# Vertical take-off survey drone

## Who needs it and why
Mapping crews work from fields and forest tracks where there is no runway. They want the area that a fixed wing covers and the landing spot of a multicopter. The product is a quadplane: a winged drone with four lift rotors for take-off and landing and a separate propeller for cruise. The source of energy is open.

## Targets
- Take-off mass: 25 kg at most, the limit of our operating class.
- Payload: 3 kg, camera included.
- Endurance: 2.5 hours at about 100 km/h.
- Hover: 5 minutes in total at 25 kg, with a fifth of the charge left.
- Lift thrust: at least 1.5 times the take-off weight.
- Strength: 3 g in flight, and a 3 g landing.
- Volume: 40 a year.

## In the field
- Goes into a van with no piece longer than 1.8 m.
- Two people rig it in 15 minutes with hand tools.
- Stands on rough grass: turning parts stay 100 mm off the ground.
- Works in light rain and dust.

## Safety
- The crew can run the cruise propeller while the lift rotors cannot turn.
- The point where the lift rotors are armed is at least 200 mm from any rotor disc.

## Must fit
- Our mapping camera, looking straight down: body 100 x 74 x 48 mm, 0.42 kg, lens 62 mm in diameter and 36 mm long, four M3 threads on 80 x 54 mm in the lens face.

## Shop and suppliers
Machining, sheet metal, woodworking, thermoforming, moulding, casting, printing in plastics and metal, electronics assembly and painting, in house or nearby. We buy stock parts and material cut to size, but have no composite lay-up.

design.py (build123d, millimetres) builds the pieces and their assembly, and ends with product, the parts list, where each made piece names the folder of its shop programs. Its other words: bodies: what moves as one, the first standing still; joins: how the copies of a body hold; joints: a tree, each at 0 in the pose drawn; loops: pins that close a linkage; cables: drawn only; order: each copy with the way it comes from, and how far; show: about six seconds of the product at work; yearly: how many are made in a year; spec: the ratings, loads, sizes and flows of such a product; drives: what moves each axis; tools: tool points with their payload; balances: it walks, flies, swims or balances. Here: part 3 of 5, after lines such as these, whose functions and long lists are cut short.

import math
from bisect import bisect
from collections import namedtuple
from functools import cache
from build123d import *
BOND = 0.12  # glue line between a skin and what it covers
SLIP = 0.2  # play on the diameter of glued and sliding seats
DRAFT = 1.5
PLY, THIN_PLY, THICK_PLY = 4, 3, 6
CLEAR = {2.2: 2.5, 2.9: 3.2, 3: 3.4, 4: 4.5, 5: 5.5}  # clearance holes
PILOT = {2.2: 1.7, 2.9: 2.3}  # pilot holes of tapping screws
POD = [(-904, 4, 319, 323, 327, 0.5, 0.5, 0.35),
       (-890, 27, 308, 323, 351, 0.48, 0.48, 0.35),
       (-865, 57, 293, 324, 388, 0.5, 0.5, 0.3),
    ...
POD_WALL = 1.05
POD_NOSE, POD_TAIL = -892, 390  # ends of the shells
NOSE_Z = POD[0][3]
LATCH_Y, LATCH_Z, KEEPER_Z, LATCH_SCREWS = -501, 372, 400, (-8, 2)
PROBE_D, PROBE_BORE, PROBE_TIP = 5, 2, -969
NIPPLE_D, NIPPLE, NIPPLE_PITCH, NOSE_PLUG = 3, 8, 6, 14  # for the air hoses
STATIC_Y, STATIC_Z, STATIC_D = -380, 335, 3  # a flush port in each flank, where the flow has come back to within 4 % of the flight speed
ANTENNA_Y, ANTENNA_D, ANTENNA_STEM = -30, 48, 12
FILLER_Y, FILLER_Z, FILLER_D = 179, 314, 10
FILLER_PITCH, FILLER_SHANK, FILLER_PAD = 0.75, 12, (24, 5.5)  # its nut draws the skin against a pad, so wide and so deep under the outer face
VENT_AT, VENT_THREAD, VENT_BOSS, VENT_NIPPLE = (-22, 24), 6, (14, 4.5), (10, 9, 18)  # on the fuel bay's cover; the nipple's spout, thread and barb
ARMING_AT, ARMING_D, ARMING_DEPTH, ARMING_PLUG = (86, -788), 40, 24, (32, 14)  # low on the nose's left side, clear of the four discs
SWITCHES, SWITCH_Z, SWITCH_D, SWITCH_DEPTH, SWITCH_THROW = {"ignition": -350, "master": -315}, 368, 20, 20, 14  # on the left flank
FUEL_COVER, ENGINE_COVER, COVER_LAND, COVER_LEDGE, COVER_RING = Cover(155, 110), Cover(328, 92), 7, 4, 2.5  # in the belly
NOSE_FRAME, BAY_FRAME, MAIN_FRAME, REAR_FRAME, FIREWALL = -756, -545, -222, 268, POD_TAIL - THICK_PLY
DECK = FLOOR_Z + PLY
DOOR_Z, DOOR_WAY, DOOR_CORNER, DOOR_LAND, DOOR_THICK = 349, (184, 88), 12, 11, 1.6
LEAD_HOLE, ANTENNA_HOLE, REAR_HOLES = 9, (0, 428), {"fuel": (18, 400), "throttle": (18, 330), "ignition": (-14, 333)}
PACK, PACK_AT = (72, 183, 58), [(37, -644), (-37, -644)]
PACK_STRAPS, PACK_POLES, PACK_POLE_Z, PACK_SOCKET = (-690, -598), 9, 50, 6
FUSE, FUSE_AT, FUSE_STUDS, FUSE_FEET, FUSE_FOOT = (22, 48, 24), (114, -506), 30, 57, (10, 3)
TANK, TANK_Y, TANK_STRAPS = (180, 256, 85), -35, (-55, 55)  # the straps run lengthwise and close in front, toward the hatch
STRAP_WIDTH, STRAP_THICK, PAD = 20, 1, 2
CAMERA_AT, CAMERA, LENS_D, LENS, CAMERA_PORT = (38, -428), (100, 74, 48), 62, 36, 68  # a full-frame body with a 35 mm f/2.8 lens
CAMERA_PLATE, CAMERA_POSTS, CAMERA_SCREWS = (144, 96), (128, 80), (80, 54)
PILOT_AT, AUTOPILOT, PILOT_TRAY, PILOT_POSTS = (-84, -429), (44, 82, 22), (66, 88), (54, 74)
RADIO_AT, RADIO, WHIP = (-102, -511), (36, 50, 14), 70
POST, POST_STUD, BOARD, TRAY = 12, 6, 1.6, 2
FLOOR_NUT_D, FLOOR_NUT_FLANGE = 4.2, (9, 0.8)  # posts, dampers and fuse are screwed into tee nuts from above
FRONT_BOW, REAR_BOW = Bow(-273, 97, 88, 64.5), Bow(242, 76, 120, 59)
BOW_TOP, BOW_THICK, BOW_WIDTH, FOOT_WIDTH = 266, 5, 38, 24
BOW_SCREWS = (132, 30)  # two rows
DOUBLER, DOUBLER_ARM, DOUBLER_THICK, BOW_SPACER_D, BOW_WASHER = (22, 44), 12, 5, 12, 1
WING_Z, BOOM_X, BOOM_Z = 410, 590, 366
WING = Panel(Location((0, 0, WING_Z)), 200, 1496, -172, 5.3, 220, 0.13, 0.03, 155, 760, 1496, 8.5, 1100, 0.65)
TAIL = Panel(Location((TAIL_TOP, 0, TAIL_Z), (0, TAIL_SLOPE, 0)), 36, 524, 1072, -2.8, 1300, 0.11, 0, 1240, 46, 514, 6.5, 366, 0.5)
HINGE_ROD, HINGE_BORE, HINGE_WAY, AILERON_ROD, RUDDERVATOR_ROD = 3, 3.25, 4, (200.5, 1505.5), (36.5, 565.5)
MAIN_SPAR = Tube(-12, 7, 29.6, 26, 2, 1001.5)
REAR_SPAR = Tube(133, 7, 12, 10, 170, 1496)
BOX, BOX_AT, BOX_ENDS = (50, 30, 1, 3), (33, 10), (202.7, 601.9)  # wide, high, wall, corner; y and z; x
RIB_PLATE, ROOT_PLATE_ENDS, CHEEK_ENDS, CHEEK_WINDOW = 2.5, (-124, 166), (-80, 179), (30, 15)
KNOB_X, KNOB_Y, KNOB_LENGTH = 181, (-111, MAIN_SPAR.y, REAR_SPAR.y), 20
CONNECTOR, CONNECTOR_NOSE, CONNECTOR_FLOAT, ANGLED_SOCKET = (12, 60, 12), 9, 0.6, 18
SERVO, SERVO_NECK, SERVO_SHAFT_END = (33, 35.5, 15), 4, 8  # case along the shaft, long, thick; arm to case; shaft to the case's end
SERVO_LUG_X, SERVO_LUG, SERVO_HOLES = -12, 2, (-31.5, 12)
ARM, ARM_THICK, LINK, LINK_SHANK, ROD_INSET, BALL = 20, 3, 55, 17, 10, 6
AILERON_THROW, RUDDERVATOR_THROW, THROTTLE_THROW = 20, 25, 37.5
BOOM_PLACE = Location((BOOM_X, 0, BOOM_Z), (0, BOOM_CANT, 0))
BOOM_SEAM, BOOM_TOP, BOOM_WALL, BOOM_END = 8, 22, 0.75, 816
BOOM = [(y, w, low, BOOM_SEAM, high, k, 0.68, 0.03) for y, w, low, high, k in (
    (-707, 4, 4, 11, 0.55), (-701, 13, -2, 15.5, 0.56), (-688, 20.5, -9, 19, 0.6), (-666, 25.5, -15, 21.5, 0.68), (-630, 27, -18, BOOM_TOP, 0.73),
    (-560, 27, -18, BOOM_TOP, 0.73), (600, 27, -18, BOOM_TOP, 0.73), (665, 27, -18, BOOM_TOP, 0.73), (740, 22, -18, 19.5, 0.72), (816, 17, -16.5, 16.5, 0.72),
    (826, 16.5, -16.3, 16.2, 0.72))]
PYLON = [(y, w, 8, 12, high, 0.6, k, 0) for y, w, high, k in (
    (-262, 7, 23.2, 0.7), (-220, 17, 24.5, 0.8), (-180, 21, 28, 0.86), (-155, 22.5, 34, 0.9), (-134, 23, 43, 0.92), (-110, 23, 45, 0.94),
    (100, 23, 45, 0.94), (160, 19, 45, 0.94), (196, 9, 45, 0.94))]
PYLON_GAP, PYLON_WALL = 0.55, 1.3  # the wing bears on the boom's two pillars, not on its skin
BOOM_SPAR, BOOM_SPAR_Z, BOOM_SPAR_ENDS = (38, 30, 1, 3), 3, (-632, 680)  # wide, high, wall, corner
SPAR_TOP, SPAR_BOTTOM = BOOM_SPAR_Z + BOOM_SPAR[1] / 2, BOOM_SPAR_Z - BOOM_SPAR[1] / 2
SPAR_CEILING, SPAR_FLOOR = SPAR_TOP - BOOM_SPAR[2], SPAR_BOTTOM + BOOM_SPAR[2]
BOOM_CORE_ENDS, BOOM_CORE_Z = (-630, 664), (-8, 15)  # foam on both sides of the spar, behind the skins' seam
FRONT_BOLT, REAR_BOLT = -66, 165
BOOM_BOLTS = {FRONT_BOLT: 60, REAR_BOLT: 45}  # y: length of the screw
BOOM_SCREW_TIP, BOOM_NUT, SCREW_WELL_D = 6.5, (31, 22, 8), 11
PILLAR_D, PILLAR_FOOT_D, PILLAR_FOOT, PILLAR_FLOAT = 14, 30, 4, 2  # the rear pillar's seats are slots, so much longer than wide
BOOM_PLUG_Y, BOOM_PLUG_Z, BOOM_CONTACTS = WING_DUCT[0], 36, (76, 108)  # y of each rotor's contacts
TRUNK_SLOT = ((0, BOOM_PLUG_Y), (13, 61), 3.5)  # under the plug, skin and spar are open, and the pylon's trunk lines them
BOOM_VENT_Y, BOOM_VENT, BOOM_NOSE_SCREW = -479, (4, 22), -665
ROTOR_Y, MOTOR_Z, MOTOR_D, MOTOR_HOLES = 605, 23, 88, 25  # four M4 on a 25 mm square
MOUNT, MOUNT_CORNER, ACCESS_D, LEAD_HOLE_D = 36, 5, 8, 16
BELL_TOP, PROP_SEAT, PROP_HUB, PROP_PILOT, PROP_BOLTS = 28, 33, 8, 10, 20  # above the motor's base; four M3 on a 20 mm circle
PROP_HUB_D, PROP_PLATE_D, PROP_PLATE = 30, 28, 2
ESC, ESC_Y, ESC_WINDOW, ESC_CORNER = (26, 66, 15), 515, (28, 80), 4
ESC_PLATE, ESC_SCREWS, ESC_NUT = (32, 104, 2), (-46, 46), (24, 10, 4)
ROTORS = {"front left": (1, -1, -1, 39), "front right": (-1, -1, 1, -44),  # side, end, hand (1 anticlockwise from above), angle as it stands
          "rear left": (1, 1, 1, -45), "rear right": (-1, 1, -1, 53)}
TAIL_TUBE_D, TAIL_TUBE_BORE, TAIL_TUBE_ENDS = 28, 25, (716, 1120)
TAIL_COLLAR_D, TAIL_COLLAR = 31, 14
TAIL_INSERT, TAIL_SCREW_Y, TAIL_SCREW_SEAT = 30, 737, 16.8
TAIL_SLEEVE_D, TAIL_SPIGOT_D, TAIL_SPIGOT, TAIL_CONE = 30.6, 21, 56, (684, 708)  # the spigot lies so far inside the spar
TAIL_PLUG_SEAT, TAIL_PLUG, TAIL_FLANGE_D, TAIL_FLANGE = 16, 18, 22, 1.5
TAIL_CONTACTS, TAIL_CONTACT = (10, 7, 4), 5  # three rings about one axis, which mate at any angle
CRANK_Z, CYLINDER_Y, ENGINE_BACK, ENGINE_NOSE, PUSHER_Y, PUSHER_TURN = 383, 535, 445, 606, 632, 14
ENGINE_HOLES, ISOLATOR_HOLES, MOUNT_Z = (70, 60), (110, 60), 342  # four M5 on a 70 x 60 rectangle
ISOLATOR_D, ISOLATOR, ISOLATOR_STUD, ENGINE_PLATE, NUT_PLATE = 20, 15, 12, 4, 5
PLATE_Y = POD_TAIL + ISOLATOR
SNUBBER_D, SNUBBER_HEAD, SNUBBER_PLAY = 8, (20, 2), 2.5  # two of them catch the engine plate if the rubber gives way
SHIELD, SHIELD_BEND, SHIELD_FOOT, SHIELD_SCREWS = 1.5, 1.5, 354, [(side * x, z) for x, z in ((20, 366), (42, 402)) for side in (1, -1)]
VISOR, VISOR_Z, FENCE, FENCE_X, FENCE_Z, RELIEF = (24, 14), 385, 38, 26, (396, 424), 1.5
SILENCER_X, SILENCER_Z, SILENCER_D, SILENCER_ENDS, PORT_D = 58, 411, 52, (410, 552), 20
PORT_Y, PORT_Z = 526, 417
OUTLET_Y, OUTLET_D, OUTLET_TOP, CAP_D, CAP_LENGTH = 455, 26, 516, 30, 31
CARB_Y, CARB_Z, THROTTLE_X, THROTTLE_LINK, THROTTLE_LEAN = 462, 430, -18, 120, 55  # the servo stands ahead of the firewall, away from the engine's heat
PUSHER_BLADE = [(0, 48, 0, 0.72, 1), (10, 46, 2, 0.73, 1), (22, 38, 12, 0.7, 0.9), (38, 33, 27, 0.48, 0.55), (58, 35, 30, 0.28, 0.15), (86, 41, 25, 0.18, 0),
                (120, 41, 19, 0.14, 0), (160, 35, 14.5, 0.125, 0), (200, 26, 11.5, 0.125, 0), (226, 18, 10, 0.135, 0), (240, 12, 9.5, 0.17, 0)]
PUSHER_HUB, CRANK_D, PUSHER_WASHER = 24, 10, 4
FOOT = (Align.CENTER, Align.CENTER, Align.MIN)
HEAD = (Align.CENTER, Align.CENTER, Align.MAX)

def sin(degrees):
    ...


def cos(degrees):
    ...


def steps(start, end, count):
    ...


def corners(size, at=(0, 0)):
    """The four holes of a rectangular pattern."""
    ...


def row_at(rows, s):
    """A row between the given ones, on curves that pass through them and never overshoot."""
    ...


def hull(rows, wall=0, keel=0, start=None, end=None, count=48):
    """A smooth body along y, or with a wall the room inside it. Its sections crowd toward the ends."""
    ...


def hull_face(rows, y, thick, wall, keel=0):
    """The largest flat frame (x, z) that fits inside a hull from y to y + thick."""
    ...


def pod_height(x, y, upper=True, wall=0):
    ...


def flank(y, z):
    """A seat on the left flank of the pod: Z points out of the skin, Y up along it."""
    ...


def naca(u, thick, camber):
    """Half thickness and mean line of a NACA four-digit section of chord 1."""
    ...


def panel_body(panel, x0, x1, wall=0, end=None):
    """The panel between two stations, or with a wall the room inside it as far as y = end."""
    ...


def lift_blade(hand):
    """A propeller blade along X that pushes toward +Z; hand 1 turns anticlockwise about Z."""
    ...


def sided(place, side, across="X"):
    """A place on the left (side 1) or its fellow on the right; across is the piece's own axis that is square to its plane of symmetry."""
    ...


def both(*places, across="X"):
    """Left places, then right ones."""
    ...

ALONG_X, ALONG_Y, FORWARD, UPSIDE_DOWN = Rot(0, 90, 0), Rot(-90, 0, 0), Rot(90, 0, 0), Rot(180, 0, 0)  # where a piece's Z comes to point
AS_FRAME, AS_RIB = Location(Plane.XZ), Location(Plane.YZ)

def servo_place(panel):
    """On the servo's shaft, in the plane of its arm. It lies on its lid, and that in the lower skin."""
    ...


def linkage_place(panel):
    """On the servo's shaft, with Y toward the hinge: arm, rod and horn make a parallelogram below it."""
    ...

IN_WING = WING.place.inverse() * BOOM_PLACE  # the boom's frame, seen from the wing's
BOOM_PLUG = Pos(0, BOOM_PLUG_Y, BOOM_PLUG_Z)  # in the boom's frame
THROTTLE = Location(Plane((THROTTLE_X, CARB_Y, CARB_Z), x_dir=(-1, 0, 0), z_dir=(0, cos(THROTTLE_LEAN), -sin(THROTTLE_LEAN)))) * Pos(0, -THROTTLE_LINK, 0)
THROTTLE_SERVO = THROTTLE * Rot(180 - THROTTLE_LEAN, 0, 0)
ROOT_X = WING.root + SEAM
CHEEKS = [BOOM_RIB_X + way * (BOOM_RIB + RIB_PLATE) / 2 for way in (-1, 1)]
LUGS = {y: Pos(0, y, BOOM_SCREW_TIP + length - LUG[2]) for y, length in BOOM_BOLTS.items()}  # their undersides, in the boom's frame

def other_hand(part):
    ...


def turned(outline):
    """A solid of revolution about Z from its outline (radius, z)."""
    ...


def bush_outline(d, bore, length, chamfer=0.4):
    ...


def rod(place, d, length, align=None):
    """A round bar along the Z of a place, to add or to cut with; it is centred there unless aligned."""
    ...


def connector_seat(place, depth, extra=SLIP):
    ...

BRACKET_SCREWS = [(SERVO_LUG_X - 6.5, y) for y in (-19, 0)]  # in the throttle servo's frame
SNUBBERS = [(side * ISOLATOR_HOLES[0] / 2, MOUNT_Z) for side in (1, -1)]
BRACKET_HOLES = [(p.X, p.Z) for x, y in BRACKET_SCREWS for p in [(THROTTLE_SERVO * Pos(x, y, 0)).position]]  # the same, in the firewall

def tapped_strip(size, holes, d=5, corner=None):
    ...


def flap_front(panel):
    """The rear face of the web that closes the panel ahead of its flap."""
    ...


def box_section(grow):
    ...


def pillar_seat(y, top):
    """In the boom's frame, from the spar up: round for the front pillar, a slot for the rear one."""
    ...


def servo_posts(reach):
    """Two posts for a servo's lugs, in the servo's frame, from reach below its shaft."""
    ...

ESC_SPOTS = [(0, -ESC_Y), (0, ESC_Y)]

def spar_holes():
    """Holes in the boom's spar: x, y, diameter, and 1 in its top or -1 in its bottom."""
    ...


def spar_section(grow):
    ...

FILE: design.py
def make_boom_spar():
    front, rear = BOOM_SPAR_ENDS
    with BuildPart() as spar:
        with BuildSketch(Plane.XZ.offset(-rear)):
            add(spar_section(0))
            add(spar_section(-BOOM_SPAR[2]), mode=Mode.SUBTRACT)
        extrude(amount=rear - front)
        add([rod(Pos(x, y, BOOM_SPAR_Z), d, BOOM_SPAR[1], FOOT if side > 0 else HEAD) for x, y, d, side in spar_holes()], mode=Mode.SUBTRACT)
        with BuildSketch():
            with Locations(*ESC_SPOTS):
                RectangleRounded(*ESC_WINDOW, ESC_CORNER)
        extrude(amount=-BOOM_SPAR[1], mode=Mode.SUBTRACT)
        with BuildSketch():
            centre, size, corner = TRUNK_SLOT
            with Locations(centre):
                RectangleRounded(*size, corner)
        extrude(amount=BOOM_SPAR[1], mode=Mode.SUBTRACT)
    return spar.part


def make_controller_plate():  # spreads the controller's heat to the spar and the air
    with BuildPart() as plate:
        with BuildSketch():
            RectangleRounded(*ESC_PLATE[:2], ESC_CORNER)
            with Locations(*[(0, y) for y in ESC_SCREWS]):
                Circle(CLEAR[3] / 2, mode=Mode.SUBTRACT)
        extrude(amount=ESC_PLATE[2])
    return plate.part


def make_controller_nut():  # tapped M3
    return tapped_strip(ESC_NUT, [(0, 0)], 3)


def make_boom_core():  # both skins are glued to it along their seam
    with BuildPart() as core:
        with BuildSketch(Plane.XZ):
            add(hull_face(BOOM, 0, 1, BOOM_WALL + BOND))
            with Locations((BOOM_SPAR[0] / 2 + BOND, BOOM_CORE_Z[0])):
                Rectangle(20, BOOM_CORE_Z[1] - BOOM_CORE_Z[0], align=Align.MIN, mode=Mode.INTERSECT)
        extrude(amount=(BOOM_CORE_ENDS[1] - BOOM_CORE_ENDS[0]) / 2, both=True)
    return core.part


def make_boom_nose():  # plugs the spar and carries the skins' nose
    front = BOOM_SPAR_ENDS[0]
    with BuildPart() as nose:
        add(hull(BOOM, BOOM_WALL + BOND + 0.03, start=BOOM_NOSE_SCREW - 8, end=front, count=8))
        with BuildSketch(Plane.XZ.offset(-front - 8)):
            add(spar_section(-BOOM_SPAR[2] - 0.1))
        extrude(amount=9)
        with BuildSketch(Plane.XZ.offset(-front - 10)):
            add(spar_section(-BOOM_SPAR[2] - 1.6))
        extrude(amount=13, mode=Mode.SUBTRACT)
        add(hull(BOOM, BOOM_WALL + 1.6, start=BOOM_NOSE_SCREW - 9, end=front - 2, count=8).cut(rod(Pos(0, BOOM_NOSE_SCREW, BOOM_TOP), 8, 13, HEAD)), mode=Mode.SUBTRACT)
        add(rod(Pos(0, BOOM_NOSE_SCREW, BOOM_TOP), PILOT[2.9], 20, HEAD), mode=Mode.SUBTRACT)
    return nose.part


TAIL_SEAT = TAIL_TUBE_ENDS[0] - 2 * TAIL_FLANGE - SLIP  # the floor of the sleeve's bore
TAIL_SLEEVE_FRONT = BOOM_SPAR_ENDS[1] - TAIL_SPIGOT


def sleeve_outside(grow=0):
    """The tail sleeve's outside, as (radius, y)."""
    spigot, sleeve = TAIL_SPIGOT_D / 2 + grow, TAIL_SLEEVE_D / 2 + grow
    return [(spigot, TAIL_SLEEVE_FRONT + 0.5), (spigot, TAIL_CONE[0]), (sleeve, TAIL_CONE[1]), (sleeve, BOOM_END)]


TAIL_SLEEVE = [(TAIL_PLUG_SEAT / 2, TAIL_SLEEVE_FRONT), (TAIL_SPIGOT_D / 2 - 0.5, TAIL_SLEEVE_FRONT), *sleeve_outside(), ((TAIL_TUBE_D + SLIP) / 2 + 0.5, BOOM_END),
               ((TAIL_TUBE_D + SLIP) / 2, BOOM_END - 1.5), ((TAIL_TUBE_D + SLIP) / 2, TAIL_SEAT), (TAIL_PLUG_SEAT / 2, TAIL_SEAT)]


def make_tail_sleeve():  # laps the spar with its spigot and the tail tube with its bore
    with BuildPart() as sleeve:
        add(turned([(r, y - TAIL_SLEEVE_FRONT) for r, y in TAIL_SLEEVE]))
        add(rod(Pos(0, 0, TAIL_SCREW_Y - TAIL_SLEEVE_FRONT) * ALONG_Y, CLEAR[4], 20, FOOT), mode=Mode.SUBTRACT)
    return sleeve.part


def make_tail_socket():  # beds the tail sleeve in the spar's rear end, and carries the skins there
    rear, end = BOOM_SPAR_ENDS[1], TAIL_SCREW_Y + 7
    shape = lambda grow, y0, y1: turned([(0, y0), (TAIL_SPIGOT_D / 2 + grow, y0), *sleeve_outside(grow)[1:3], (TAIL_SLEEVE_D / 2 + grow, y1), (0, y1)]).moved(ALONG_Y)
    with BuildPart() as socket:
        add(shape(1.4, rear, end - 1))
        for y, length in ((rear, 3), (end - 14, 14)):
            with Locations((0, y, 0)):
                Box(80, length, 80, align=(Align.CENTER, Align.MIN, Align.CENTER))
        add(hull(BOOM, BOOM_WALL + BOND + 0.03, start=rear - 4, count=12), mode=Mode.INTERSECT)
        with BuildSketch(Plane.XZ.offset(-rear)):
            add(spar_section(-BOOM_SPAR[2] - 0.1))
            with Locations((0, SPAR_FLOOR)):
                Rectangle(12, 10, mode=Mode.SUBTRACT)
            with Locations(*[(side * 13.5, 10.5) for side in (1, -1)]):
                Circle(2.5, mode=Mode.SUBTRACT)
        extrude(amount=TAIL_SPIGOT)
        add(shape(SLIP / 2, TAIL_SLEEVE_FRONT - 1, end + 1), mode=Mode.SUBTRACT)
        add(rod(Pos(0, TAIL_SCREW_Y, 0), CLEAR[4], 30, HEAD), mode=Mode.SUBTRACT)
        add(rod(Pos(0, TAIL_SCREW_Y, -TAIL_SCREW_SEAT), 9, 10, HEAD), mode=Mode.SUBTRACT)
    return socket.part


ACROSS_BED = Rot(0, 0, 45)  # a pylon is sintered from corner to corner of the bed

@cache
def make_pylon_left():
    """A thin fairing, with a block round each pillar and round the plug. Under the plug a trunk leads its wires down into the spar."""
    wing = panel_body(WING, BOOM_X - 60, BOOM_X + 60, -PYLON_GAP).moved(IN_WING.inverse())
    with BuildPart(mode=Mode.PRIVATE) as blocks:
        with BuildSketch():
            with Locations(*[(0, y) for y in BOOM_BOLTS]):
                SlotOverall(PILLAR_D + PILLAR_FLOAT + 4, PILLAR_D + 4, rotation=90)
            with Locations((0, BOOM_PLUG_Y)):
                RectangleRounded(CONNECTOR[0] + 4, CONNECTOR[1] + 4, 5)
            with Locations(*[(0, y) for y in (*BOOM_BOLTS, 0, *BOOM_CONTACTS)]):
                Rectangle(60, 2)
        extrude(amount=60)
    with BuildPart() as pylon:
        add(hull(PYLON, count=40))
        add(hull(PYLON, PYLON_WALL, start=PYLON[1][0] + 10, end=PYLON[-1][0] - 2, count=30).cut(blocks.part), mode=Mode.SUBTRACT)
        add(hull(BOOM, -BOND, start=-400, end=400, count=4), mode=Mode.SUBTRACT)
        add(wing, mode=Mode.SUBTRACT)
        with BuildSketch(Plane.XY.offset(SPAR_CEILING - 1)):
            centre, size, corner = TRUNK_SLOT
            with Locations(centre):
                RectangleRounded(*[v - 0.6 for v in size], corner - 0.3)
        extrude(amount=BOOM_TOP - SPAR_CEILING + 2)
        add(connector_seat(BOOM_PLUG, CONNECTOR[2]), mode=Mode.SUBTRACT)
        add(connector_seat(BOOM_PLUG, 30, -2), mode=Mode.SUBTRACT)
        for y in BOOM_BOLTS:
            add([pillar_seat(y, 60), rod(Pos(0, y, SPAR_TOP), PILLAR_FOOT_D + 2, PILLAR_FOOT + 0.5, FOOT)], mode=Mode.SUBTRACT)
        add(pylon.part.moved(ACROSS_BED), mode=Mode.REPLACE)
    return pylon.part


def make_pylon_right():
    return other_hand(make_pylon_left())


def pillar_outline(y):
    length, r, foot = LUGS[y].position.Z - SPAR_TOP, PILLAR_D / 2, PILLAR_FOOT_D / 2
    return [(CLEAR[5] / 2, 0), (foot - 0.4, 0), (foot, 0.4), (foot, PILLAR_FOOT), (r, PILLAR_FOOT), (r, length - 0.8), (r - 0.8, length), (CLEAR[5] / 2, length)]


def make_front_pillar():
    return turned(pillar_outline(FRONT_BOLT))


def make_rear_pillar():
    return turned(pillar_outline(REAR_BOLT))


TAIL_COLLAR_OUTLINE = bush_outline(TAIL_COLLAR_D, TAIL_TUBE_D + 0.1, TAIL_COLLAR)
TAIL_INSERT_OUTLINE = bush_outline(TAIL_TUBE_BORE - 0.1, TAIL_PLUG_SEAT, TAIL_INSERT)


def make_boom_nut():  # tapped M5, and too long to turn in the spar
    return tapped_strip(BOOM_NUT, [(0, 0)], corner=2)


def make_tail_collar():
    return turned(TAIL_COLLAR_OUTLINE)


def make_tail_insert():  # tapped M4 for the tail's locking screw
    with BuildPart() as insert:
        add(turned(TAIL_INSERT_OUTLINE))
        add(rod(Pos(0, 0, TAIL_SCREW_Y - TAIL_TUBE_ENDS[0]) * ALONG_Y, 4, 20, FOOT), mode=Mode.SUBTRACT)
    return insert.part


MOUNT_BORE = 20


def make_motor_mount():
    with BuildPart() as mount:
        with BuildSketch():
            RectangleRounded(MOUNT, MOUNT, MOUNT_CORNER)
            Circle(MOUNT_BORE / 2, mode=Mode.SUBTRACT)
            with GridLocations(MOTOR_HOLES, MOTOR_HOLES, 2, 2):
                Circle(CLEAR[4] / 2, mode=Mode.SUBTRACT)
        extrude(amount=MOTOR_Z - SPAR_TOP)
    return mount.part


PROP_SCREWS = [(PROP_BOLTS / 2 * cos(a), PROP_BOLTS / 2 * sin(a)) for a in range(45, 360, 90)]


def make_clamp_plate():
    with BuildPart() as plate:
        with BuildSketch():
            Circle(PROP_PLATE_D / 2)
            Circle(3, mode=Mode.SUBTRACT)
            with Locations(*PROP_SCREWS):
                Circle(CLEAR[3] / 2, mode=Mode.SUBTRACT)
        extrude(amount=PROP_PLATE)
    return plate.part


# ================================================================ engine mount and pusher
ENGINE_STANDOFF = bush_outline(10, CLEAR[5], ENGINE_BACK - PLATE_Y - ENGINE_PLATE)
NUT_PLATE_SIZE, NUT_PLATE_HOLES = (16, ISOLATOR_HOLES[1] + 16, NUT_PLATE), [(0, way * ISOLATOR_HOLES[1] / 2) for way in (-1, 0, 1)]
BRACKET_REACH = FIREWALL - THROTTLE_SERVO.position.Y
WASHER_OUTLINE = [(CRANK_D / 2 + 0.1, 0), (17, 0), (17, 1.5), (11, PUSHER_WASHER), (CRANK_D / 2 + 0.1, PUSHER_WASHER)]
SNUBBER_END = PLATE_Y + ENGINE_PLATE + SNUBBER_PLAY + SNUBBER_HEAD[1]


def make_engine_plate():  # drawn as (x, z) about its middle
    with BuildPart() as plate:
        with BuildSketch():
            RectangleRounded(ISOLATOR_HOLES[0] + 20, ISOLATOR_HOLES[1] + 20, 10)
            with Locations(*corners(ISOLATOR_HOLES), *corners(ENGINE_HOLES)):
                Circle(CLEAR[5] / 2, mode=Mode.SUBTRACT)
            with Locations(*[(x, 0) for x, _ in SNUBBERS]):
                Circle(SNUBBER_D / 2 + SNUBBER_PLAY, mode=Mode.SUBTRACT)
            with Locations((-22, 0), (22, 0)):
                RectangleRounded(36, 40, 8, mode=Mode.SUBTRACT)
        extrude(amount=ENGINE_PLATE)
    return plate.part


def make_engine_standoff():  # of stainless steel, which keeps the crankcase's heat from the rubber
    return turned(ENGINE_STANDOFF)


def snubber_outline():
    length, r, head = SNUBBER_END - FIREWALL, SNUBBER_D / 2, SNUBBER_HEAD[0] / 2
    return [(CLEAR[5] / 2, 0), (head - 0.4, 0), (head, 0.4), (head, SNUBBER_HEAD[1]), (r, SNUBBER_HEAD[1]), (r, length - 0.4), (r - 0.4, length), (CLEAR[5] / 2, length)]


def make_engine_snubber():  # its bolt draws it through the firewall onto the nut plate
    return turned(snubber_outline())


VISOR_ROOT, FENCE_ROOT = VISOR_Z + SHIELD + SHIELD_BEND, FENCE_X + SHIELD + SHIELD_BEND  # where the bends leave the flat


def shield_face():
    """What lies on the firewall, as (x, z): open round the upper isolators, and round hose, spark lead and throttle rod."""
    with BuildSketch() as face:
        add(hull_face(POD, POD_TAIL, SHIELD, 0.2, DRAFT))
        split(bisect_by=Plane.XZ.offset(-SHIELD_FOOT), keep=Keep.BOTTOM)
        with Locations((0, VISOR_ROOT)):
            Rectangle(2 * FENCE_ROOT, 60, align=(Align.CENTER, Align.MIN), mode=Mode.SUBTRACT)
        with Locations(*[(x, VISOR_ROOT) for x, _ in SNUBBERS]):
            Rectangle(VISOR[0] + 2 * RELIEF, 60, align=(Align.CENTER, Align.MAX), mode=Mode.SUBTRACT)
        with Locations(*[(x + way * (VISOR[0] + RELIEF) / 2, VISOR_ROOT) for x, _ in SNUBBERS for way in (-1, 1)]):
            SlotOverall(3 * RELIEF, RELIEF, rotation=90, mode=Mode.SUBTRACT)
        with Locations((FENCE_ROOT, FENCE_Z[0] - RELIEF / 2)):
            SlotOverall(3 * RELIEF, RELIEF, mode=Mode.SUBTRACT)
        with Locations(*BRACKET_HOLES):
            Circle(3.5, mode=Mode.SUBTRACT)
        with Locations(*SHIELD_SCREWS):
            Circle(CLEAR[3] / 2, mode=Mode.SUBTRACT)
    return face.sketch


def bent_leg(root, length):
    """The section of a leg that leaves a flat at u = root and turns toward -v, as (u, v); the flat lies from v = -SHIELD to 0, toward +u."""
    outer = SHIELD + SHIELD_BEND
    with BuildSketch() as leg:
        with Locations((root, -outer)):
            Circle(outer)
            Circle(SHIELD_BEND, mode=Mode.SUBTRACT)
            Rectangle(outer, outer, align=(Align.MAX, Align.MIN), mode=Mode.INTERSECT)
        with Locations((root - outer, -outer)):
            Rectangle(SHIELD, length - outer, align=(Align.MIN, Align.MAX))
    return leg.sketch


def make_heat_shield():  # drawn as (x, z), with the firewall at z = 0
    with BuildPart() as shield:
        extrude(shield_face(), amount=SHIELD, dir=(0, 0, -1))
        for x, _ in SNUBBERS:
            with BuildSketch(Plane.YZ.offset(x)):
                add(bent_leg(VISOR_ROOT, VISOR[1]))
            extrude(amount=VISOR[0] / 2, both=True)
        with BuildSketch(Plane.XZ.offset(-FENCE_Z[0])):
            add(bent_leg(FENCE_ROOT, FENCE))
        extrude(amount=FENCE_Z[0] - FENCE_Z[1])
    return shield.part


def make_nut_plate():  # tapped M5
    return tapped_strip(NUT_PLATE_SIZE, NUT_PLATE_HOLES)


def make_throttle_bracket():
    with BuildPart() as bracket:
        add(servo_posts(BRACKET_REACH))
        with Locations((SERVO_LUG_X - SERVO_LUG, sum(SERVO_HOLES) / 2, -BRACKET_REACH)):
            Box(9, SERVO_HOLES[1] - SERVO_HOLES[0], 10, align=(Align.MAX, Align.CENTER, Align.MIN))
        with Locations(*[(x, y, -BRACKET_REACH) for x, y in BRACKET_SCREWS]):
            Cylinder(PILOT[2.9] / 2, 22, mode=Mode.SUBTRACT)
    return bracket.part


def make_pusher_washer():
    return turned(WASHER_OUTLINE)


# ================================================================ bought units
def pusher_point(radius, turn):
    """A point of the blade along X that pushes toward +Z. turn runs round its section, from the leading edge at 0 over the back to the trailing edge at 180."""
    if radius < 0:
        return pusher_point(-radius, 180 - turn).rotate(Axis.Z, 180)
    _, chord, pitch, thick, full = row_at(PUSHER_BLADE, radius)
    u = (1 - cos(turn)) / 2
    half, mean = naca(u, thick, 0.03)
    height = (1 - full) * (mean + math.copysign(half, sin(turn)) + 1.6 * u * sin(turn) / chord) + full * thick / 2 * sin(turn)
    y, z = chord * (u - 0.42 - 0.08 * full), chord * height
    return Vector(radius, y * cos(pitch) + z * sin(pitch), z * cos(pitch) - y * sin(pitch))


def make_pusher_propeller():  # 19 x 10 inch
    tip = PUSHER_BLADE[-1][0]
    side = lambda r, start: Edge.make_spline([pusher_point(r, start + turn) for turn in range(0, 181, 10)], parameters=list(range(19)))
    section = lambda r: Wire([side(r, 0), side(r, 180)])
    with BuildPart() as propeller:
        add(Solid.make_loft([section(r) for r in steps(-tip, tip, 121)]))
        Box(3 * tip, tip, PUSHER_HUB, mode=Mode.INTERSECT)
        Cylinder((CRANK_D + 0.2) / 2, 2 * PUSHER_HUB, mode=Mode.SUBTRACT)
    return propeller.part


def make_lift_propeller(hand):  # 24 x 7.2 inch
    with BuildPart() as propeller:
        Cylinder(PROP_HUB_D / 2, PROP_HUB, rotation=(0, 0, 90))
        with PolarLocations(0, 2):
            add(lift_blade(hand))
        Cylinder(PROP_PILOT / 2 + 0.05, 2 * PROP_HUB, mode=Mode.SUBTRACT)
        with Locations(*PROP_SCREWS):
            Cylinder(1.6, 2 * PROP_HUB, mode=Mode.SUBTRACT)
    return propeller.part


MOTOR_SHAFT, MOTOR_BEARING, MOTOR_BEARINGS = 12, (24, 6), (2, 17)  # two 6901


def make_motor_base():
    with BuildPart() as base:
        add(turned([(8, 0), (33, 0), (40, 3), (40, 4), (33, 4), (33, 7), (15, 7), (15, 23), (12, 23), (12, 17), (10.5, 17), (10.5, 8), (12, 8), (12, 2), (8, 2)]))
        with GridLocations(MOTOR_HOLES, MOTOR_HOLES, 2, 2):
            Cylinder(2, 7, align=FOOT, mode=Mode.SUBTRACT)
        with PolarLocations(26.5, 8, start_angle=22.5):
            Cylinder(4.5, 20, mode=Mode.SUBTRACT)
    return base.part


def make_motor_stator():  # 81 x 12 mm stack with its coils
    with BuildPart() as stator:
        with BuildSketch(Plane.XY.offset(10)):
            Circle(29)
            with PolarLocations(34, 18):
                Rectangle(13, 4)
            Circle(40.5, mode=Mode.INTERSECT)
            Circle(15, mode=Mode.SUBTRACT)
        extrude(amount=12)
        with PolarLocations(34, 18):
            with Locations((0, 0, 16)):
                Box(9, 9, 16)
    return stator.part


def make_motor_bearing():
    return turned(bush_outline(MOTOR_BEARING[0], MOTOR_SHAFT + 0.1, MOTOR_BEARING[1], 0.3))


def make_motor_bell():
    r, shaft = MOTOR_D / 2, MOTOR_SHAFT / 2
    with BuildPart() as bell:
        add(turned([(0, 0.6), (7.5, 0.6), (7.5, 1.9), (shaft, 1.9), (shaft, 23.1), (8, 23.1), (8, 25.5), (42.5, 25.5), (42.5, 23), (41, 23), (41, 9), (42.5, 9),
                    (42.5, 5), (r - 0.5, 5), (r, 6), (r, BELL_TOP - 1), (r - 1, BELL_TOP), (18, BELL_TOP), (15, PROP_SEAT), (PROP_PILOT / 2, PROP_SEAT),
                    (PROP_PILOT / 2, PROP_SEAT + 4), (0, PROP_SEAT + 4)]))
        with BuildSketch(Plane.XY.offset(25)):
            Circle(40)
            Circle(20, mode=Mode.SUBTRACT)
            with PolarLocations(30, 6):
                Rectangle(30, 6, mode=Mode.SUBTRACT)
        extrude(amount=5, mode=Mode.SUBTRACT)
        with Locations(*[(x, y, PROP_SEAT) for x, y in PROP_SCREWS]):
            Cylinder(1.5, 7.5, align=HEAD, mode=Mode.SUBTRACT)
    return bell.part


def make_case(size, corner=2):
    """The outside of a pack or a potted unit, standing on z = 0."""
    with BuildPart() as case:
        Box(*size, align=FOOT)
        fillet(case.edges(), corner)
    return case.part


def make_lift_battery():
    """With an 8 mm bullet socket for each pole; the two shrouds differ, so the leads cannot be swapped."""
    with BuildPart() as pack:
        add(make_case(PACK, 4))
        for x, d in ((PACK_POLES, 13), (-PACK_POLES, 12)):
            add(rod(Pos(x, PACK[1] / 2 - 3, PACK_POLE_Z) * ALONG_Y, d, PACK_SOCKET + 3, FOOT))
    return pack.part


def make_speed_controller():
    with BuildPart() as esc:
        Box(*ESC, align=FOOT)
        fillet(esc.edges().filter_by(Axis.Y), 1.5)
        with Locations((0, 0, ESC[2])), GridLocations(4, 1, 6, 1):
            Box(2, ESC[1] - 14, 4, mode=Mode.SUBTRACT)
    return esc.part


def make_autopilot():
    with BuildPart() as unit:
        add(make_case((*AUTOPILOT[:2], 12)))
        with Locations((0, 0, 10)):
            add(make_case((38, 38, AUTOPILOT[2] - 10), 3))
        with Locations((0, 0, 12)), GridLocations(13, 62, 3, 2):
            Box(10, 5, 6, mode=Mode.SUBTRACT)
    return unit.part


def make_telemetry_radio():
    with BuildPart() as radio:
        add(make_case(RADIO))
        with Locations((-10, -15, RADIO[2])):
            Cone(3.5, 2, WHIP, align=FOOT)
    return radio.part


def make_lift_fuse():  # the holder with its cover and two feet; the fuse lies on two studs under it
    with BuildPart() as holder:
        add(make_case(FUSE))
        with BuildSketch():
            SlotCenterToCenter(FUSE_FEET, FUSE_FOOT[0], rotation=90)
            with GridLocations(1, FUSE_FEET, 1, 2):
                Circle(CLEAR[3] / 2, mode=Mode.SUBTRACT)
        extrude(amount=FUSE_FOOT[1])
    return holder.part


def make_camera():
    with BuildPart() as camera:
        add(make_case(CAMERA, 4))
        Cylinder(LENS_D / 2, LENS, align=HEAD)
        with Locations((0, 0, -LENS)):
            Cylinder(LENS_D / 2 - 4, 2, align=FOOT, mode=Mode.SUBTRACT)
        with Locations(*corners(CAMERA_SCREWS)):
            Cylinder(1.5, 8, align=FOOT, mode=Mode.SUBTRACT)
    return camera.part


TANK_NIPPLES = {"feed": (12, 42), "fill": (-12, 42), "vent": (0, 60)}  # x, z on its rear face
TANK_CORNER, TANK_WALL = 14, 1.5


def make_fuel_tank():
    rear = Pos(0, TANK[1] / 2, 0)
    with BuildPart() as tank:
        add(make_case(TANK, TANK_CORNER))
        add(rod(rear * Pos(0, -1, 47) * ALONG_Y, 46, 11, FOOT))
        add([rod(rear * Pos(x, 0, z) * ALONG_Y, 4.5, 22, FOOT) for x, z in TANK_NIPPLES.values()])
        with Locations((0, 0, TANK_WALL)):
            add(make_case([v - 2 * TANK_WALL for v in TANK], TANK_CORNER - TANK_WALL), mode=Mode.SUBTRACT)
        add([rod(rear * Pos(x, 0, z) * ALONG_Y, 3, 50) for x, z in TANK_NIPPLES.values()], mode=Mode.SUBTRACT)
    return tank.part


def make_strap(wide, high, corner):
    """A hook-and-loop strap round something that stands on a floor, and under that floor."""
    with BuildPart() as strap:
        with BuildSketch(Plane.XZ):
            for grow, mode in ((STRAP_THICK, Mode.ADD), (0, Mode.SUBTRACT)):
                with BuildSketch(mode=Mode.PRIVATE) as loop:
                    with Locations((0, (high - PLY) / 2)):
                        Rectangle(wide + 2 * grow, high + PLY + 2 * grow)
                    fillet(loop.vertices().group_by(Axis.Y)[-1], corner + grow)
                add(loop.sketch, mode=mode)
        extrude(amount=STRAP_WIDTH / 2, both=True)
    return strap.part


def make_post(d, hexagon=False):
    """A spacer or rubber damper with an M3 stud below and an M3 thread in its top."""
    with BuildPart() as post:
        with BuildSketch():
            RegularPolygon(d / 2, 6, major_radius=False) if hexagon else Circle(d / 2)
        extrude(amount=POST)
        Cylinder(1.5, POST_STUD, align=HEAD)
        with Locations((0, 0, POST)):
            Cylinder(1.5, POST_STUD, align=HEAD, mode=Mode.SUBTRACT)
    return post.part


def make_floor_nut():  # bedded in glue; its prongs are not drawn
    r, (flange, thick) = FLOOR_NUT_D / 2, FLOOR_NUT_FLANGE
    return turned([(1.5, -thick), (flange / 2, -thick), (flange / 2, 0), (r, 0), (r, PLY - SLIP), (1.5, PLY - SLIP)])


PROBE_LENGTH = POD_NOSE + NOSE_PLUG - PROBE_TIP


def make_pitot_tube():  # it takes the total pressure only
    bore, r, end = PROBE_BORE / 2, PROBE_D / 2, PROBE_LENGTH + 2
    return turned([(bore, 0), (r - 0.8, 0), (r, 2), (r, PROBE_LENGTH), (4, PROBE_LENGTH), (4, end), (NIPPLE_D / 2, end), (NIPPLE_D / 2, end + NIPPLE), (bore, end + NIPPLE)])


STATIC_DEPTH = POD_WALL + 2 + NIPPLE


def make_static_port():  # its flange is glued behind the skin, and its stem ends flush with it
    back = -POD_WALL - 0.25
    return turned([(0.75, -STATIC_DEPTH), (NIPPLE_D / 2, -STATIC_DEPTH), (NIPPLE_D / 2, back - 1), (4.5, back - 1), (4.5, back), (STATIC_D / 2, back), (STATIC_D / 2, 0), (0.75, 0)])


FORK_BODY, AIR_Z = (12, 8, 6), 3
FORK_NIPPLES = [(0, -1), (-NIPPLE_PITCH / 2, 1), (NIPPLE_PITCH / 2, 1)]  # x, and the end that it stands on


def make_static_fork():  # joins both flanks, so that a side slip cancels out
    with BuildPart() as fork:
        add(make_case(FORK_BODY, 1))
        for d, mode in ((NIPPLE_D, Mode.ADD), (1.6, Mode.SUBTRACT)):
            add([rod(Pos(x, 0, AIR_Z) * Rot(-90 * end, 0, 0), d, FORK_BODY[1] / 2 + NIPPLE, FOOT) for x, end in FORK_NIPPLES], mode=mode)
        add(rod(Pos(0, 0, AIR_Z) * ALONG_X, 2, NIPPLE_PITCH + 2), mode=Mode.SUBTRACT)
    return fork.part


def make_antenna():
    r = ANTENNA_D / 2
    return turned([(0, -12), (ANTENNA_STEM / 2, -12), (ANTENNA_STEM / 2, 0), (r - 3, 0), (r - 3, 3), (r - 8, 4), (r - 8, 7), (r, 7.5), (r, 11), (r - 3, 13.5), (r - 12, 15), (0, 15.5)])


def make_fuel_filler():
    r = FILLER_D / 2
    return turned([(1.5, -24), (2.3, -24), (2.3, -FILLER_SHANK), (r, -FILLER_SHANK), (r, 0), (r + 2.5, 0), (r + 2.5, 1), (r + 1, 2), (3.5, 2), (3.5, 3), (0, 3), (0, -6), (1.5, -6)])


def make_grommet(hole, wall, bore=None):
    r, lip = hole / 2, 1.5 if hole > LEAD_HOLE else 1
    inner = bore / 2 if bore else r - lip
    return turned([(inner, -lip), (r + 0.5, -lip), (r + lip, 0), (r, 0), (r, wall), (r + lip, wall), (r + 0.5, wall + lip), (inner, wall + lip)])


def make_vent_nipple():  # its spout lets an overflow fall clear of the belly
    r, (spout, thread, barb) = VENT_THREAD / 2, VENT_NIPPLE
    with BuildPart() as nipple:
        add(turned([(0, -spout), (2.3, -spout), (2.3, 0), (r, 0), (r, thread), (2.1, thread), (2.1, barb - 4), (2.5, barb - 4), (2, barb), (0, barb)]))
        with BuildSketch():
            RegularPolygon(5, 6, major_radius=False)
        extrude(amount=-2.5)
        Cylinder(1.5, 3 * barb, mode=Mode.SUBTRACT)
    return nipple.part


def panel_unit(hole, depth):
    """The round body of a socket or switch, with its bezel on the skin."""
    r = (hole - SLIP) / 2
    return turned([(0, -depth), (r - 0.5, -depth), (r, 0.5 - depth), (r, 0), (r + 2, 0), (r + 2, 1), (r + 1, 2), (0, 2)])


def make_arming_socket():
    with BuildPart() as socket:
        add(panel_unit(ARMING_D, ARMING_DEPTH))
        with BuildSketch(Plane.XY.offset(2)):
            RectangleRounded(ARMING_PLUG[0] + 0.1, ARMING_PLUG[1] + 0.1, 4)
        extrude(amount=-18.5, mode=Mode.SUBTRACT)
    return socket.part


def make_arming_plug():
    with BuildPart() as plug:
        with BuildSketch(Plane.XY.offset(2)):
            RectangleRounded(*ARMING_PLUG, 4)
        extrude(amount=-18)
        with BuildSketch(Plane.XY.offset(2)):
            RectangleRounded(ARMING_PLUG[0] + 3, ARMING_PLUG[1] + 2, 5)
        extrude(amount=10, taper=-10)
    return plug.part


SWITCH_PIVOT, SWITCH_LEVER = Pos(0, 0, -3), 3


def make_switch_body():
    with BuildPart() as body:
        add(panel_unit(SWITCH_D, SWITCH_DEPTH))
        add(rod(SWITCH_PIVOT * ALONG_X, 6.1, 8.2), mode=Mode.SUBTRACT)
        with Locations(*[SWITCH_PIVOT * Rot(tilt, 0, 0) for tilt in (-SWITCH_THROW, 0, SWITCH_THROW)]):
            Box(4.2, SWITCH_LEVER + 0.04, 10, align=FOOT, mode=Mode.SUBTRACT)
    return body.part


def make_switch_lever():
    with BuildPart() as toggle:
        Box(4, SWITCH_LEVER, 17, align=FOOT)
        fillet(toggle.edges().group_by(Axis.Z)[-1], 1)
        add(rod(ALONG_X, 6, 8))
    return toggle.part


def make_knob():
    with BuildPart() as knob:
        with BuildSketch(Plane.XZ):
            Polygon((4, 2), (7.5, 8), (7.5, 14), (4.5, 15), (2, 12), (-2, 12), (-4.5, 15), (-7.5, 14), (-7.5, 8), (-4, 2), align=None)
        extrude(amount=2, both=True)
        Cone(5.5, 4.5, 11, align=FOOT)
        Cylinder(2.5, KNOB_LENGTH, align=HEAD)
    return knob.part


KEEPER_IN_LATCH = flank(LATCH_Y, LATCH_Z).inverse() * flank(LATCH_Y, KEEPER_Z)
HOOK_Y, LOOP_WIRE = -4.2, 1.4


def make_latch_keeper():
    with BuildPart() as keeper:
        with BuildSketch():
            with Locations((0, -0.5)):
                RectangleRounded(9, 12, 2)
            Circle(CLEAR[2.2] / 2, mode=Mode.SUBTRACT)
        extrude(amount=0.8)
        with Locations((0, HOOK_Y - 1.3, 0)):
            Box(5, 1.2, 4.5, align=FOOT)
    return keeper.part


def make_latch():
    """Base, over-centre lever and wire loop, drawn shut. The loop lies behind the keeper's hook."""
    hook = KEEPER_IN_LATCH * Pos(0, HOOK_Y, 2.6)
    reach = hook.position
    with BuildPart() as latch:
        with BuildSketch():
            with Locations((0, -1)):
                RectangleRounded(10, 25, 3)
        extrude(amount=0.8)
        with BuildSketch(Plane.YZ):
            Polygon((-4.5, 0.8), (11, 0.8), (11, 3.5), (8, 5.5), (-2, 5), (-4.5, 3.5), align=None)
        extrude(amount=4.5, both=True)
        for side in (1, -1):
            start, end = Vector(side * 4.9, 6, 3), Vector(side * 4.9, reach.Y + 0.7, reach.Z)
            add(Solid.make_cylinder(LOOP_WIRE / 2, (end - start).length, Plane(start, z_dir=end - start)))
        add(rod(Pos(0, reach.Y, reach.Z) * ALONG_X, LOOP_WIRE - 0.1, 10.4))
        with Locations(*[(0, y, 0.8) for y in LATCH_SCREWS]):
            Cylinder(2.6, 8, align=FOOT, mode=Mode.SUBTRACT)
            Cylinder(CLEAR[2.2] / 2, 4, mode=Mode.SUBTRACT)
    return latch.part


def make_connector(plug, deep=CONNECTOR[2]):
    """Half of a keyed blind-mate connector; the two meet at z = 0, the plug from below."""
    wide, long, _ = CONNECTOR
    play = 0 if plug else CONNECTOR_FLOAT
    with BuildPart() as half:
        with BuildSketch():
            RectangleRounded(wide, long, 3)
        extrude(amount=-deep if plug else deep)
        with BuildSketch():
            Trapezoid(long - 6 + play, wide - 4 + play, 80, rotation=90)
        extrude(amount=CONNECTOR_NOSE + play, mode=Mode.ADD if plug else Mode.SUBTRACT)
    return half.part


def contact_rings(play):
    """The stepped nose of the tail's plug, as (radius, z) from its root to its tip."""
    return [(d / 2 + play, -TAIL_FLANGE - (k + end) * TAIL_CONTACT - 2 * play) for k, d in enumerate(TAIL_CONTACTS) for end in (0, 1)]


def make_tail_plug():  # its flange lies on the insert
    r, flange, nose = (TAIL_PLUG_SEAT - SLIP) / 2, TAIL_FLANGE_D / 2, contact_rings(0)
    return turned([(0, nose[-1][1]), *nose[::-1], (flange, -TAIL_FLANGE), (flange, 0), (r, 0), (r, TAIL_PLUG - 4), (0, TAIL_PLUG - 4)])


def make_tail_receptacle():  # its flange lies on the floor of the sleeve
    r, flange, seat, rings = (TAIL_PLUG_SEAT - SLIP) / 2, TAIL_FLANGE_D / 2, TAIL_SEAT - TAIL_TUBE_ENDS[0], contact_rings(SLIP / 2)
    return turned([(0, seat - TAIL_PLUG), (r, seat - TAIL_PLUG), (r, seat), (flange, seat), (flange, seat + TAIL_FLANGE), *rings, (0, rings[-1][1])])


def make_carbon_tube(d, bore, length, holes=()):
    """Roll-wrapped tube along Z with chamfered ends; holes are (z, diameter, through both walls) along Y, drilled in the assembly jig."""
    with BuildPart() as tube:
        add(turned(bush_outline(d, bore, length, (d - bore) / 4)))
        for z, hole, through in holes:
            add(rod(Pos(0, 0, z) * ALONG_Y, hole, 2 * d, None if through else FOOT), mode=Mode.SUBTRACT)
    return tube.part


def make_torsion_box():
    with BuildPart() as box:
        with BuildSketch(Plane.YZ):
            add(box_section(0))
            add(box_section(-BOX[2]), mode=Mode.SUBTRACT)
        extrude(amount=(BOX_ENDS[1] - BOX_ENDS[0]) / 2, both=True)
    return box.part


def make_spar(tube):
    holes = [(KNOB_X - tube.start, 5.2, tube is REAR_SPAR)] if tube in (MAIN_SPAR, REAR_SPAR) else []
    return make_carbon_tube(tube.d, tube.bore, tube.end - tube.start, holes)


def make_hinge_rod(ends):
    return make_dowel(HINGE_ROD, ends[1] - ends[0])


def make_tail_tube():
    front, rear = TAIL_TUBE_ENDS
    return make_carbon_tube(TAIL_TUBE_D, TAIL_TUBE_BORE, rear - front, [(TAIL_SCREW_Y - front, CLEAR[4], False)])


def make_servo_case():
    with BuildPart() as case:
        with Locations((-SERVO_NECK, SERVO_SHAFT_END, 0)):
            Box(*SERVO, align=(Align.MAX, Align.MAX, Align.CENTER))
        fillet(case.edges().filter_by(Axis.X), 1.5)
        with BuildSketch(Plane.YZ.offset(SERVO_LUG_X)):
            with Locations((sum(SERVO_HOLES) / 2, 0)):
                RectangleRounded(SERVO_HOLES[1] - SERVO_HOLES[0] + 7, SERVO[2] - 2, 2)
        extrude(amount=-SERVO_LUG)
        add([rod(Pos(SERVO_LUG_X, y, 0) * ALONG_X, CLEAR[2.9], 10) for y in SERVO_HOLES], mode=Mode.SUBTRACT)
        add(rod(Pos(-SERVO_NECK, 0, 0) * ALONG_X, 6.1, 16), mode=Mode.SUBTRACT)
    return case.part


def lever(shaft_d, shaft_length):
    """An arm that points to -Z on a shaft that runs to -X, tapped M3 for a ball link."""
    with BuildPart() as arm:
        with BuildSketch(Plane.YZ):
            Circle(5)
            with Locations((0, -ARM)):
                Circle(3.5)
            Polygon((-4.9, 0), (-3.4, -ARM), (3.4, -ARM), (4.9, 0), align=None)
            with Locations((0, -ARM)):
                Circle(1.5, mode=Mode.SUBTRACT)
        extrude(amount=ARM_THICK / 2, both=True)
        add(rod(ALONG_X, shaft_d, shaft_length, HEAD))
    return arm.part


def make_servo_output():
    return lever(6, SERVO_NECK + 7.9)


def make_throttle_lever():
    return lever(5, 28)


def make_link_ball():
    with BuildPart() as ball:
        Sphere(3)
        Cylinder(2.1, BALL)
        Cylinder(1.55, 2 * BALL, mode=Mode.SUBTRACT)
    return ball.part


def make_link_socket():
    with BuildPart() as socket:
        Cylinder(4.3, 3)
        add(rod(Pos(0, 3.5, 0) * ALONG_Y, 4.8, LINK_SHANK - 3.5, FOOT))
        Sphere(3.07, mode=Mode.SUBTRACT)
        add(rod(Pos(0, 8, 0) * ALONG_Y, 3, LINK_SHANK, FOOT), mode=Mode.SUBTRACT)
    return socket.part


def make_pushrod(centres):
    return turned([(0, 0), (1.5, 0), (1.5, 2 * ROD_INSET - centres), (0, 2 * ROD_INSET - centres)])


CRANK_BEARINGS = (563, 592)  # two 6002


def make_crankcase():
    """Crankcase with its side covers, and the finned cylinder on it."""
    crank = lambda y: Pos(0, y, CRANK_Z) * ALONG_Y
    with BuildPart() as case:
        with BuildSketch(Plane.XZ.offset(-ENGINE_BACK)):
            with Locations((0, MOUNT_Z + 5)):
                RectangleRounded(ENGINE_HOLES[0] + 14, ENGINE_HOLES[1] + 24, 7)
        extrude(amount=-30)
        cover = turned([(0, 0), (33, 0), (33, 52), *[(r, z + step) for z in range(52, 88, 9) for r, step in ((37, 0), (37, 4), (30, 4), (30, 9))], (36, 88), (36, 98), (32, 110), (22, 118), (0, 121)])
        for turn in (90, -90):
            add(cover.moved(Pos(0, 494, 346) * Rot(0, turn, 0)))
        add(turned([(0, 0), (29, 0), (29, 72), (22, 80), (19, ENGINE_NOSE - 496), (0, ENGINE_NOSE - 496)]).moved(crank(496)))
        with Locations((0, CYLINDER_Y, CRANK_Z)):
            Cylinder(24, 98, align=FOOT)
        for z in range(441, 476, 6):
            with BuildSketch(Plane.XY.offset(z)):
                with Locations((0, CYLINDER_Y)):
                    RectangleRounded(62, 62, 16)
            extrude(amount=2.2)
        with Locations((0, CYLINDER_Y - 4, 478)):
            add(make_case((68, 72, 19), 8.5))
        add(rod(Pos(0, PORT_Y, PORT_Z) * ALONG_X, PORT_D + 6, 2 * (SILENCER_X - SILENCER_D / 2 - 2)))
        add(rod(Pos(0, CARB_Y + 12, CARB_Z - 3) * ALONG_Y, 20, CYLINDER_Y - CARB_Y - 20, FOOT))
        add([rod(Pos(0, CYLINDER_Y, CRANK_Z), 42, 92, FOOT), rod(crank(510), 50, 50, FOOT), rod(crank(550), 22, 60, FOOT)], mode=Mode.SUBTRACT)
        add([rod(crank(y), 32, 9, FOOT) for y in CRANK_BEARINGS], mode=Mode.SUBTRACT)
        add(rod(Pos(0, PORT_Y, PORT_Z) * ALONG_X, PORT_D, 80), mode=Mode.SUBTRACT)
        add(rod(Pos(0, CARB_Y, CARB_Z - 3) * ALONG_Y, 14, CYLINDER_Y - CARB_Y, FOOT), mode=Mode.SUBTRACT)
        add([rod(Pos(x, ENGINE_BACK, z) * ALONG_Y, 5, 12, FOOT) for x, z in corners(ENGINE_HOLES, (0, MOUNT_Z))], mode=Mode.SUBTRACT)
    return case.part


def make_crank_bearing():
    return turned(bush_outline(32, 15.1, 9, 0.3))


def make_crankshaft():
    """Crank web, shaft, propeller driver and its M10 stud, along Z from the cylinder's axis."""
    nose, seat = ENGINE_NOSE - CYLINDER_Y + 1, PUSHER_Y - PUSHER_HUB / 2 - CYLINDER_Y
    web, end = CRANK_BEARINGS[0] - CYLINDER_Y - 0.1, seat + PUSHER_HUB + PUSHER_WASHER + 14
    return turned([(0, 10), (23, 10), (23, 22), (10, 22), (10, web), (7.5, web), (7.5, nose), (15, nose), (18, seat - 5), (18, seat), (CRANK_D / 2, seat), (CRANK_D / 2, end), (0, end)])


CARB_NIPPLE = (5, -10, 22)  # the tip of its elbow

def make_carburettor():
    with BuildPart() as carb:
        with Locations((0, 0, -17)):
            add(make_case((28, 24, 32), 2))
        add(turned([(0, 0), (9, 0), (9, 6), (10.5, 12), (0, 12)]).moved(Pos(0, -11, -3) * Rot(90, 0, 0)))
        add([rod(Pos(CARB_NIPPLE[0], 0, 14), 6, CARB_NIPPLE[2] - 11, FOOT), rod(Pos(CARB_NIPPLE[0], 0, CARB_NIPPLE[2]) * FORWARD, 4.5, -CARB_NIPPLE[1], FOOT)])
        add([rod(Pos(0, 0, -3) * ALONG_Y, 14, 60), rod(ALONG_X, 5.1, 40)], mode=Mode.SUBTRACT)
    return carb.part


@cache
def make_silencer_left():
    front, rear = SILENCER_ENDS
    port = Pos(SILENCER_X - SILENCER_D / 2 - 2, PORT_Y, PORT_Z) * ALONG_X
    with BuildPart() as silencer:
        for wall, mode in ((0, Mode.ADD), (1, Mode.SUBTRACT)):
            with BuildPart(mode=Mode.PRIVATE) as can:
                with Locations(Pos(SILENCER_X, front + wall, SILENCER_Z) * ALONG_Y):
                    Cylinder(SILENCER_D / 2 - wall, rear - front - 2 * wall, align=FOOT, rotation=(0, 0, 90))
                fillet(can.edges().filter_by(GeomType.CIRCLE), 13 - wall)
            add(can.part, mode=mode)
            add(rod(Pos(SILENCER_X, OUTLET_Y, SILENCER_Z), OUTLET_D - 2 * wall, OUTLET_TOP - SILENCER_Z + wall, FOOT), mode=mode)
            add(rod(port, PORT_D + 4 - 4 * wall, 20, FOOT), mode=mode)
    return silencer.part


def make_silencer_right():
    return other_hand(make_silencer_left())


def make_outlet_cap():
    with BuildPart() as cap:
        with Locations((0, 0, 4)):
            Cylinder(CAP_D / 2, CAP_LENGTH, align=HEAD)
        fillet(cap.edges().sort_by(Axis.Z)[-1], 7)
        Cylinder(OUTLET_D / 2, CAP_LENGTH, align=HEAD, mode=Mode.SUBTRACT)
    return cap.part


def make_isolator():
    r, top = ISOLATOR_D / 2, ISOLATOR + ISOLATOR_STUD
    return turned([(0, -ISOLATOR_STUD), (2.5, -ISOLATOR_STUD), (2.5, 0), (r, 0), (r, 2), (r - 1.5, ISOLATOR / 2), (r, ISOLATOR - 2), (r, ISOLATOR), (2.5, ISOLATOR), (2.5, top), (0, top)])


# ================================================================ fasteners
def screw(d, length, head, socket):
    with BuildPart() as part:
        add(turned([(0, -length), (0.39 * d, -length), (d / 2, 0.12 * d - length), (d / 2, 0), *head]))
        with BuildSketch(Plane.XY.offset(head[-1][1])):
            RegularPolygon(socket / 2, 6, major_radius=False)
        extrude(amount=-0.55 * head[-1][1], mode=Mode.SUBTRACT)
    return part.part


def make_cap_screw(d, length):  # ISO 4762
    r, key = {3: (2.75, 2.5), 4: (3.5, 3), 5: (4.25, 4)}[d]
    return screw(d, length, [(r, 0), (r, 0.9 * d), (0.9 * r, d), (0, d)], key)


def make_button_screw(d, length):  # ISO 7380
    r, h = 0.95 * d, 0.55 * d
    return screw(d, length, [(r, 0), (r, 0.15 * h), (0.9 * r, 0.4 * h), (0.45 * r, h), (0, h)], {3: 2, 4: 2.5, 5: 3}[d])


def make_tapping_screw(d, length):
    r, h = 0.95 * d, 0.83 * d
    return turned([(0, -length), (0.1 * d, -length), (d / 2, 0.8 * d - length), (d / 2, 0), (r, 0), (r, 0.58 * h), (0.66 * r, h), (0, h)])


def make_lock_nut(d):  # ISO 7040
    flats, body, high = {3: (5.5, 2.4, 4), 5: (8, 4.7, 6.2), 10: (16, 8.4, 11.4)}[d]
    with BuildPart() as nut:
        with BuildSketch():
            RegularPolygon(flats / 2, 6, major_radius=False)
        extrude(amount=body)
        Cylinder(0.45 * flats, high, align=FOOT)
        Cylinder(d / 2, high, align=FOOT, mode=Mode.SUBTRACT)
    return nut.part


def make_nut(d):  # ISO 4032, or from M6 on the thin one of ISO 4035
    flats, high = {3: (5.5, 2.4), 6: (10, 3), 10: (16, 5)}[d]
    with BuildPart() as nut:
        with BuildSketch():
            RegularPolygon(flats / 2, 6, major_radius=False)
            Circle(d / 2, mode=Mode.SUBTRACT)
        extrude(amount=high)
    return nut.part


def make_hexagon_bolt(d, length):  # ISO 4017
    flats, high = {5: (8, 3.5)}[d]
    with BuildPart() as bolt:
        add(turned([(0, -length), (0.38 * d, -length), (d / 2, 0.12 * d - length), (d / 2, 0), (0, 0)]))
        with BuildSketch():
            RegularPolygon(flats / 2, 6, major_radius=False)
        extrude(amount=high)
    return bolt.part


def make_rivet(d, grip):  # as set
    head = [(0.875 * d, 0), (0.72 * d, 0.28 * d), (0.42 * d, 0.51 * d), (0, 0.6 * d)]
    return turned([*[(r, -grip - z) for r, z in head[::-1]], (d / 2, -grip), (d / 2, 0), *head])


def make_washer(d):  # ISO 7089
    bore, outside, thick = {5: (5.3, 10, BOW_WASHER)}[d]
    return turned([(bore / 2, 0), (outside / 2, 0), (outside / 2, thick), (bore / 2, thick)])


def make_dowel(d, length):  # ISO 2338
    return turned([(0, 0), (0.4 * d, 0), (d / 2, 0.1 * d), (d / 2, length - 0.1 * d), (0.4 * d, length), (0, length)])


# ================================================================ where the copies stand
HERE = Location()
SIDES = {"left": 1, "right": -1}
BOWS = (FRONT_BOW, REAR_BOW)
BOW_SPOTS = [Pos(x, y, BOW_TOP) for bow in BOWS for x, y in corners(BOW_SCREWS, (0, bow.y))]
COVERS = {"Fuel bay": FUEL_COVER, "Engine bay": ENGINE_COVER}
SWITCH_SEATS = {name: flank(y, SWITCH_Z) for name, y in SWITCHES.items()}
PROBE = Pos(0, PROBE_TIP, NOSE_Z) * ALONG_Y
MOTORS = [sided(BOOM_PLACE, side) * Pos(0, end * ROTOR_Y, MOTOR_Z) for side, end, *_ in ROTORS.values()]
BELLS = [motor * Rot(0, 0, angle) for motor, (*_, angle) in zip(MOTORS, ROTORS.values())]
PROP_TOP = PROP_SEAT + PROP_HUB
CRANK = Pos(0, 0, CRANK_Z) * ALONG_Y
LATCH, KEEPER = flank(LATCH_Y, LATCH_Z), flank(LATCH_Y, KEEPER_Z)
DOOR = Pos(0, MAIN_FRAME, DOOR_Z) * AS_FRAME
PLUG_SEATS = [WING.place * Pos(x, *BOX_AT) * AS_RIB * turn for x, turn in ((ROOT_X + RIB_PLATE, HERE), (CHEEKS[1] - RIB_PLATE / 2, UPSIDE_DOWN))]
CONTROLLERS = [sided(BOOM_PLACE, side) * Pos(0, end * ESC_Y, SPAR_BOTTOM) for side, end, *_ in ROTORS.values()]
ANTENNA = Pos(0, ANTENNA_Y, pod_height(0, ANTENNA_Y) + 0.3)
TAIL_JOINT = BOOM_PLACE * Pos(0, TAIL_TUBE_ENDS[0], 0) * ALONG_Y
ISOLATORS = [Pos(x, POD_TAIL, z) * ALONG_Y for x, z in corners(ISOLATOR_HOLES, (0, MOUNT_Z))]
ENGINE_FEET = [Pos(x, PLATE_Y, z) for x, z in corners(ENGINE_HOLES, (0, MOUNT_Z))]
SHELF = DECK + POST
BALL_X = (ARM_THICK + BALL) / 2
PANELS = {"aileron": (WING, AILERON_THROW), "ruddervator": (TAIL, RUDDERVATOR_THROW)}
Control = namedtuple("Control", "name side servo linkage link throw")
FLAPS = [Control(f"{hand} {name}", side, panel.place * servo_place(panel), panel.place * linkage_place(panel), LINK, throw)
         for name, (panel, throw) in PANELS.items() for hand, side in SIDES.items()]
CONTROLS = [*FLAPS, Control("throttle", 1, THROTTLE_SERVO, THROTTLE, THROTTLE_LINK, THROTTLE_THROW)]


def in_boom(*places):
    return both(*[BOOM_PLACE * place for place in places])


def on_servos(*places, across="X", controls=CONTROLS):
    return [sided(c.servo * place, c.side, across) for c in controls for place in places]


def rod_end(control, far):
    """The ball at the servo's arm or, far, at the horn; Z is its screw's axis and Y points along the rod."""
    return sided(control.linkage * Pos(BALL_X, far * control.link, -ARM) * ALONG_X * Rot(0, 0, 180 * far), control.side)


ROD_ENDS = [rod_end(control, far) for control in CONTROLS for far in (0, 1)]


def as_frame(front, thick=PLY, x=0, z=0):
    return Pos(x, front + thick, z) * AS_FRAME


def as_rib(panel, x):
    return both(panel.place * Pos(x, 0, 0) * AS_RIB, across="Z")


def as_web(panel):
    return both(panel.place * Pos(0, flap_front(panel) - THIN_PLY / 2, 0) * AS_FRAME, across="Z")


def as_spar(panel, tube):
    return both(panel.place * Pos(tube.start, tube.y, tube.z) * ALONG_X * Rot(0, 0, 90))
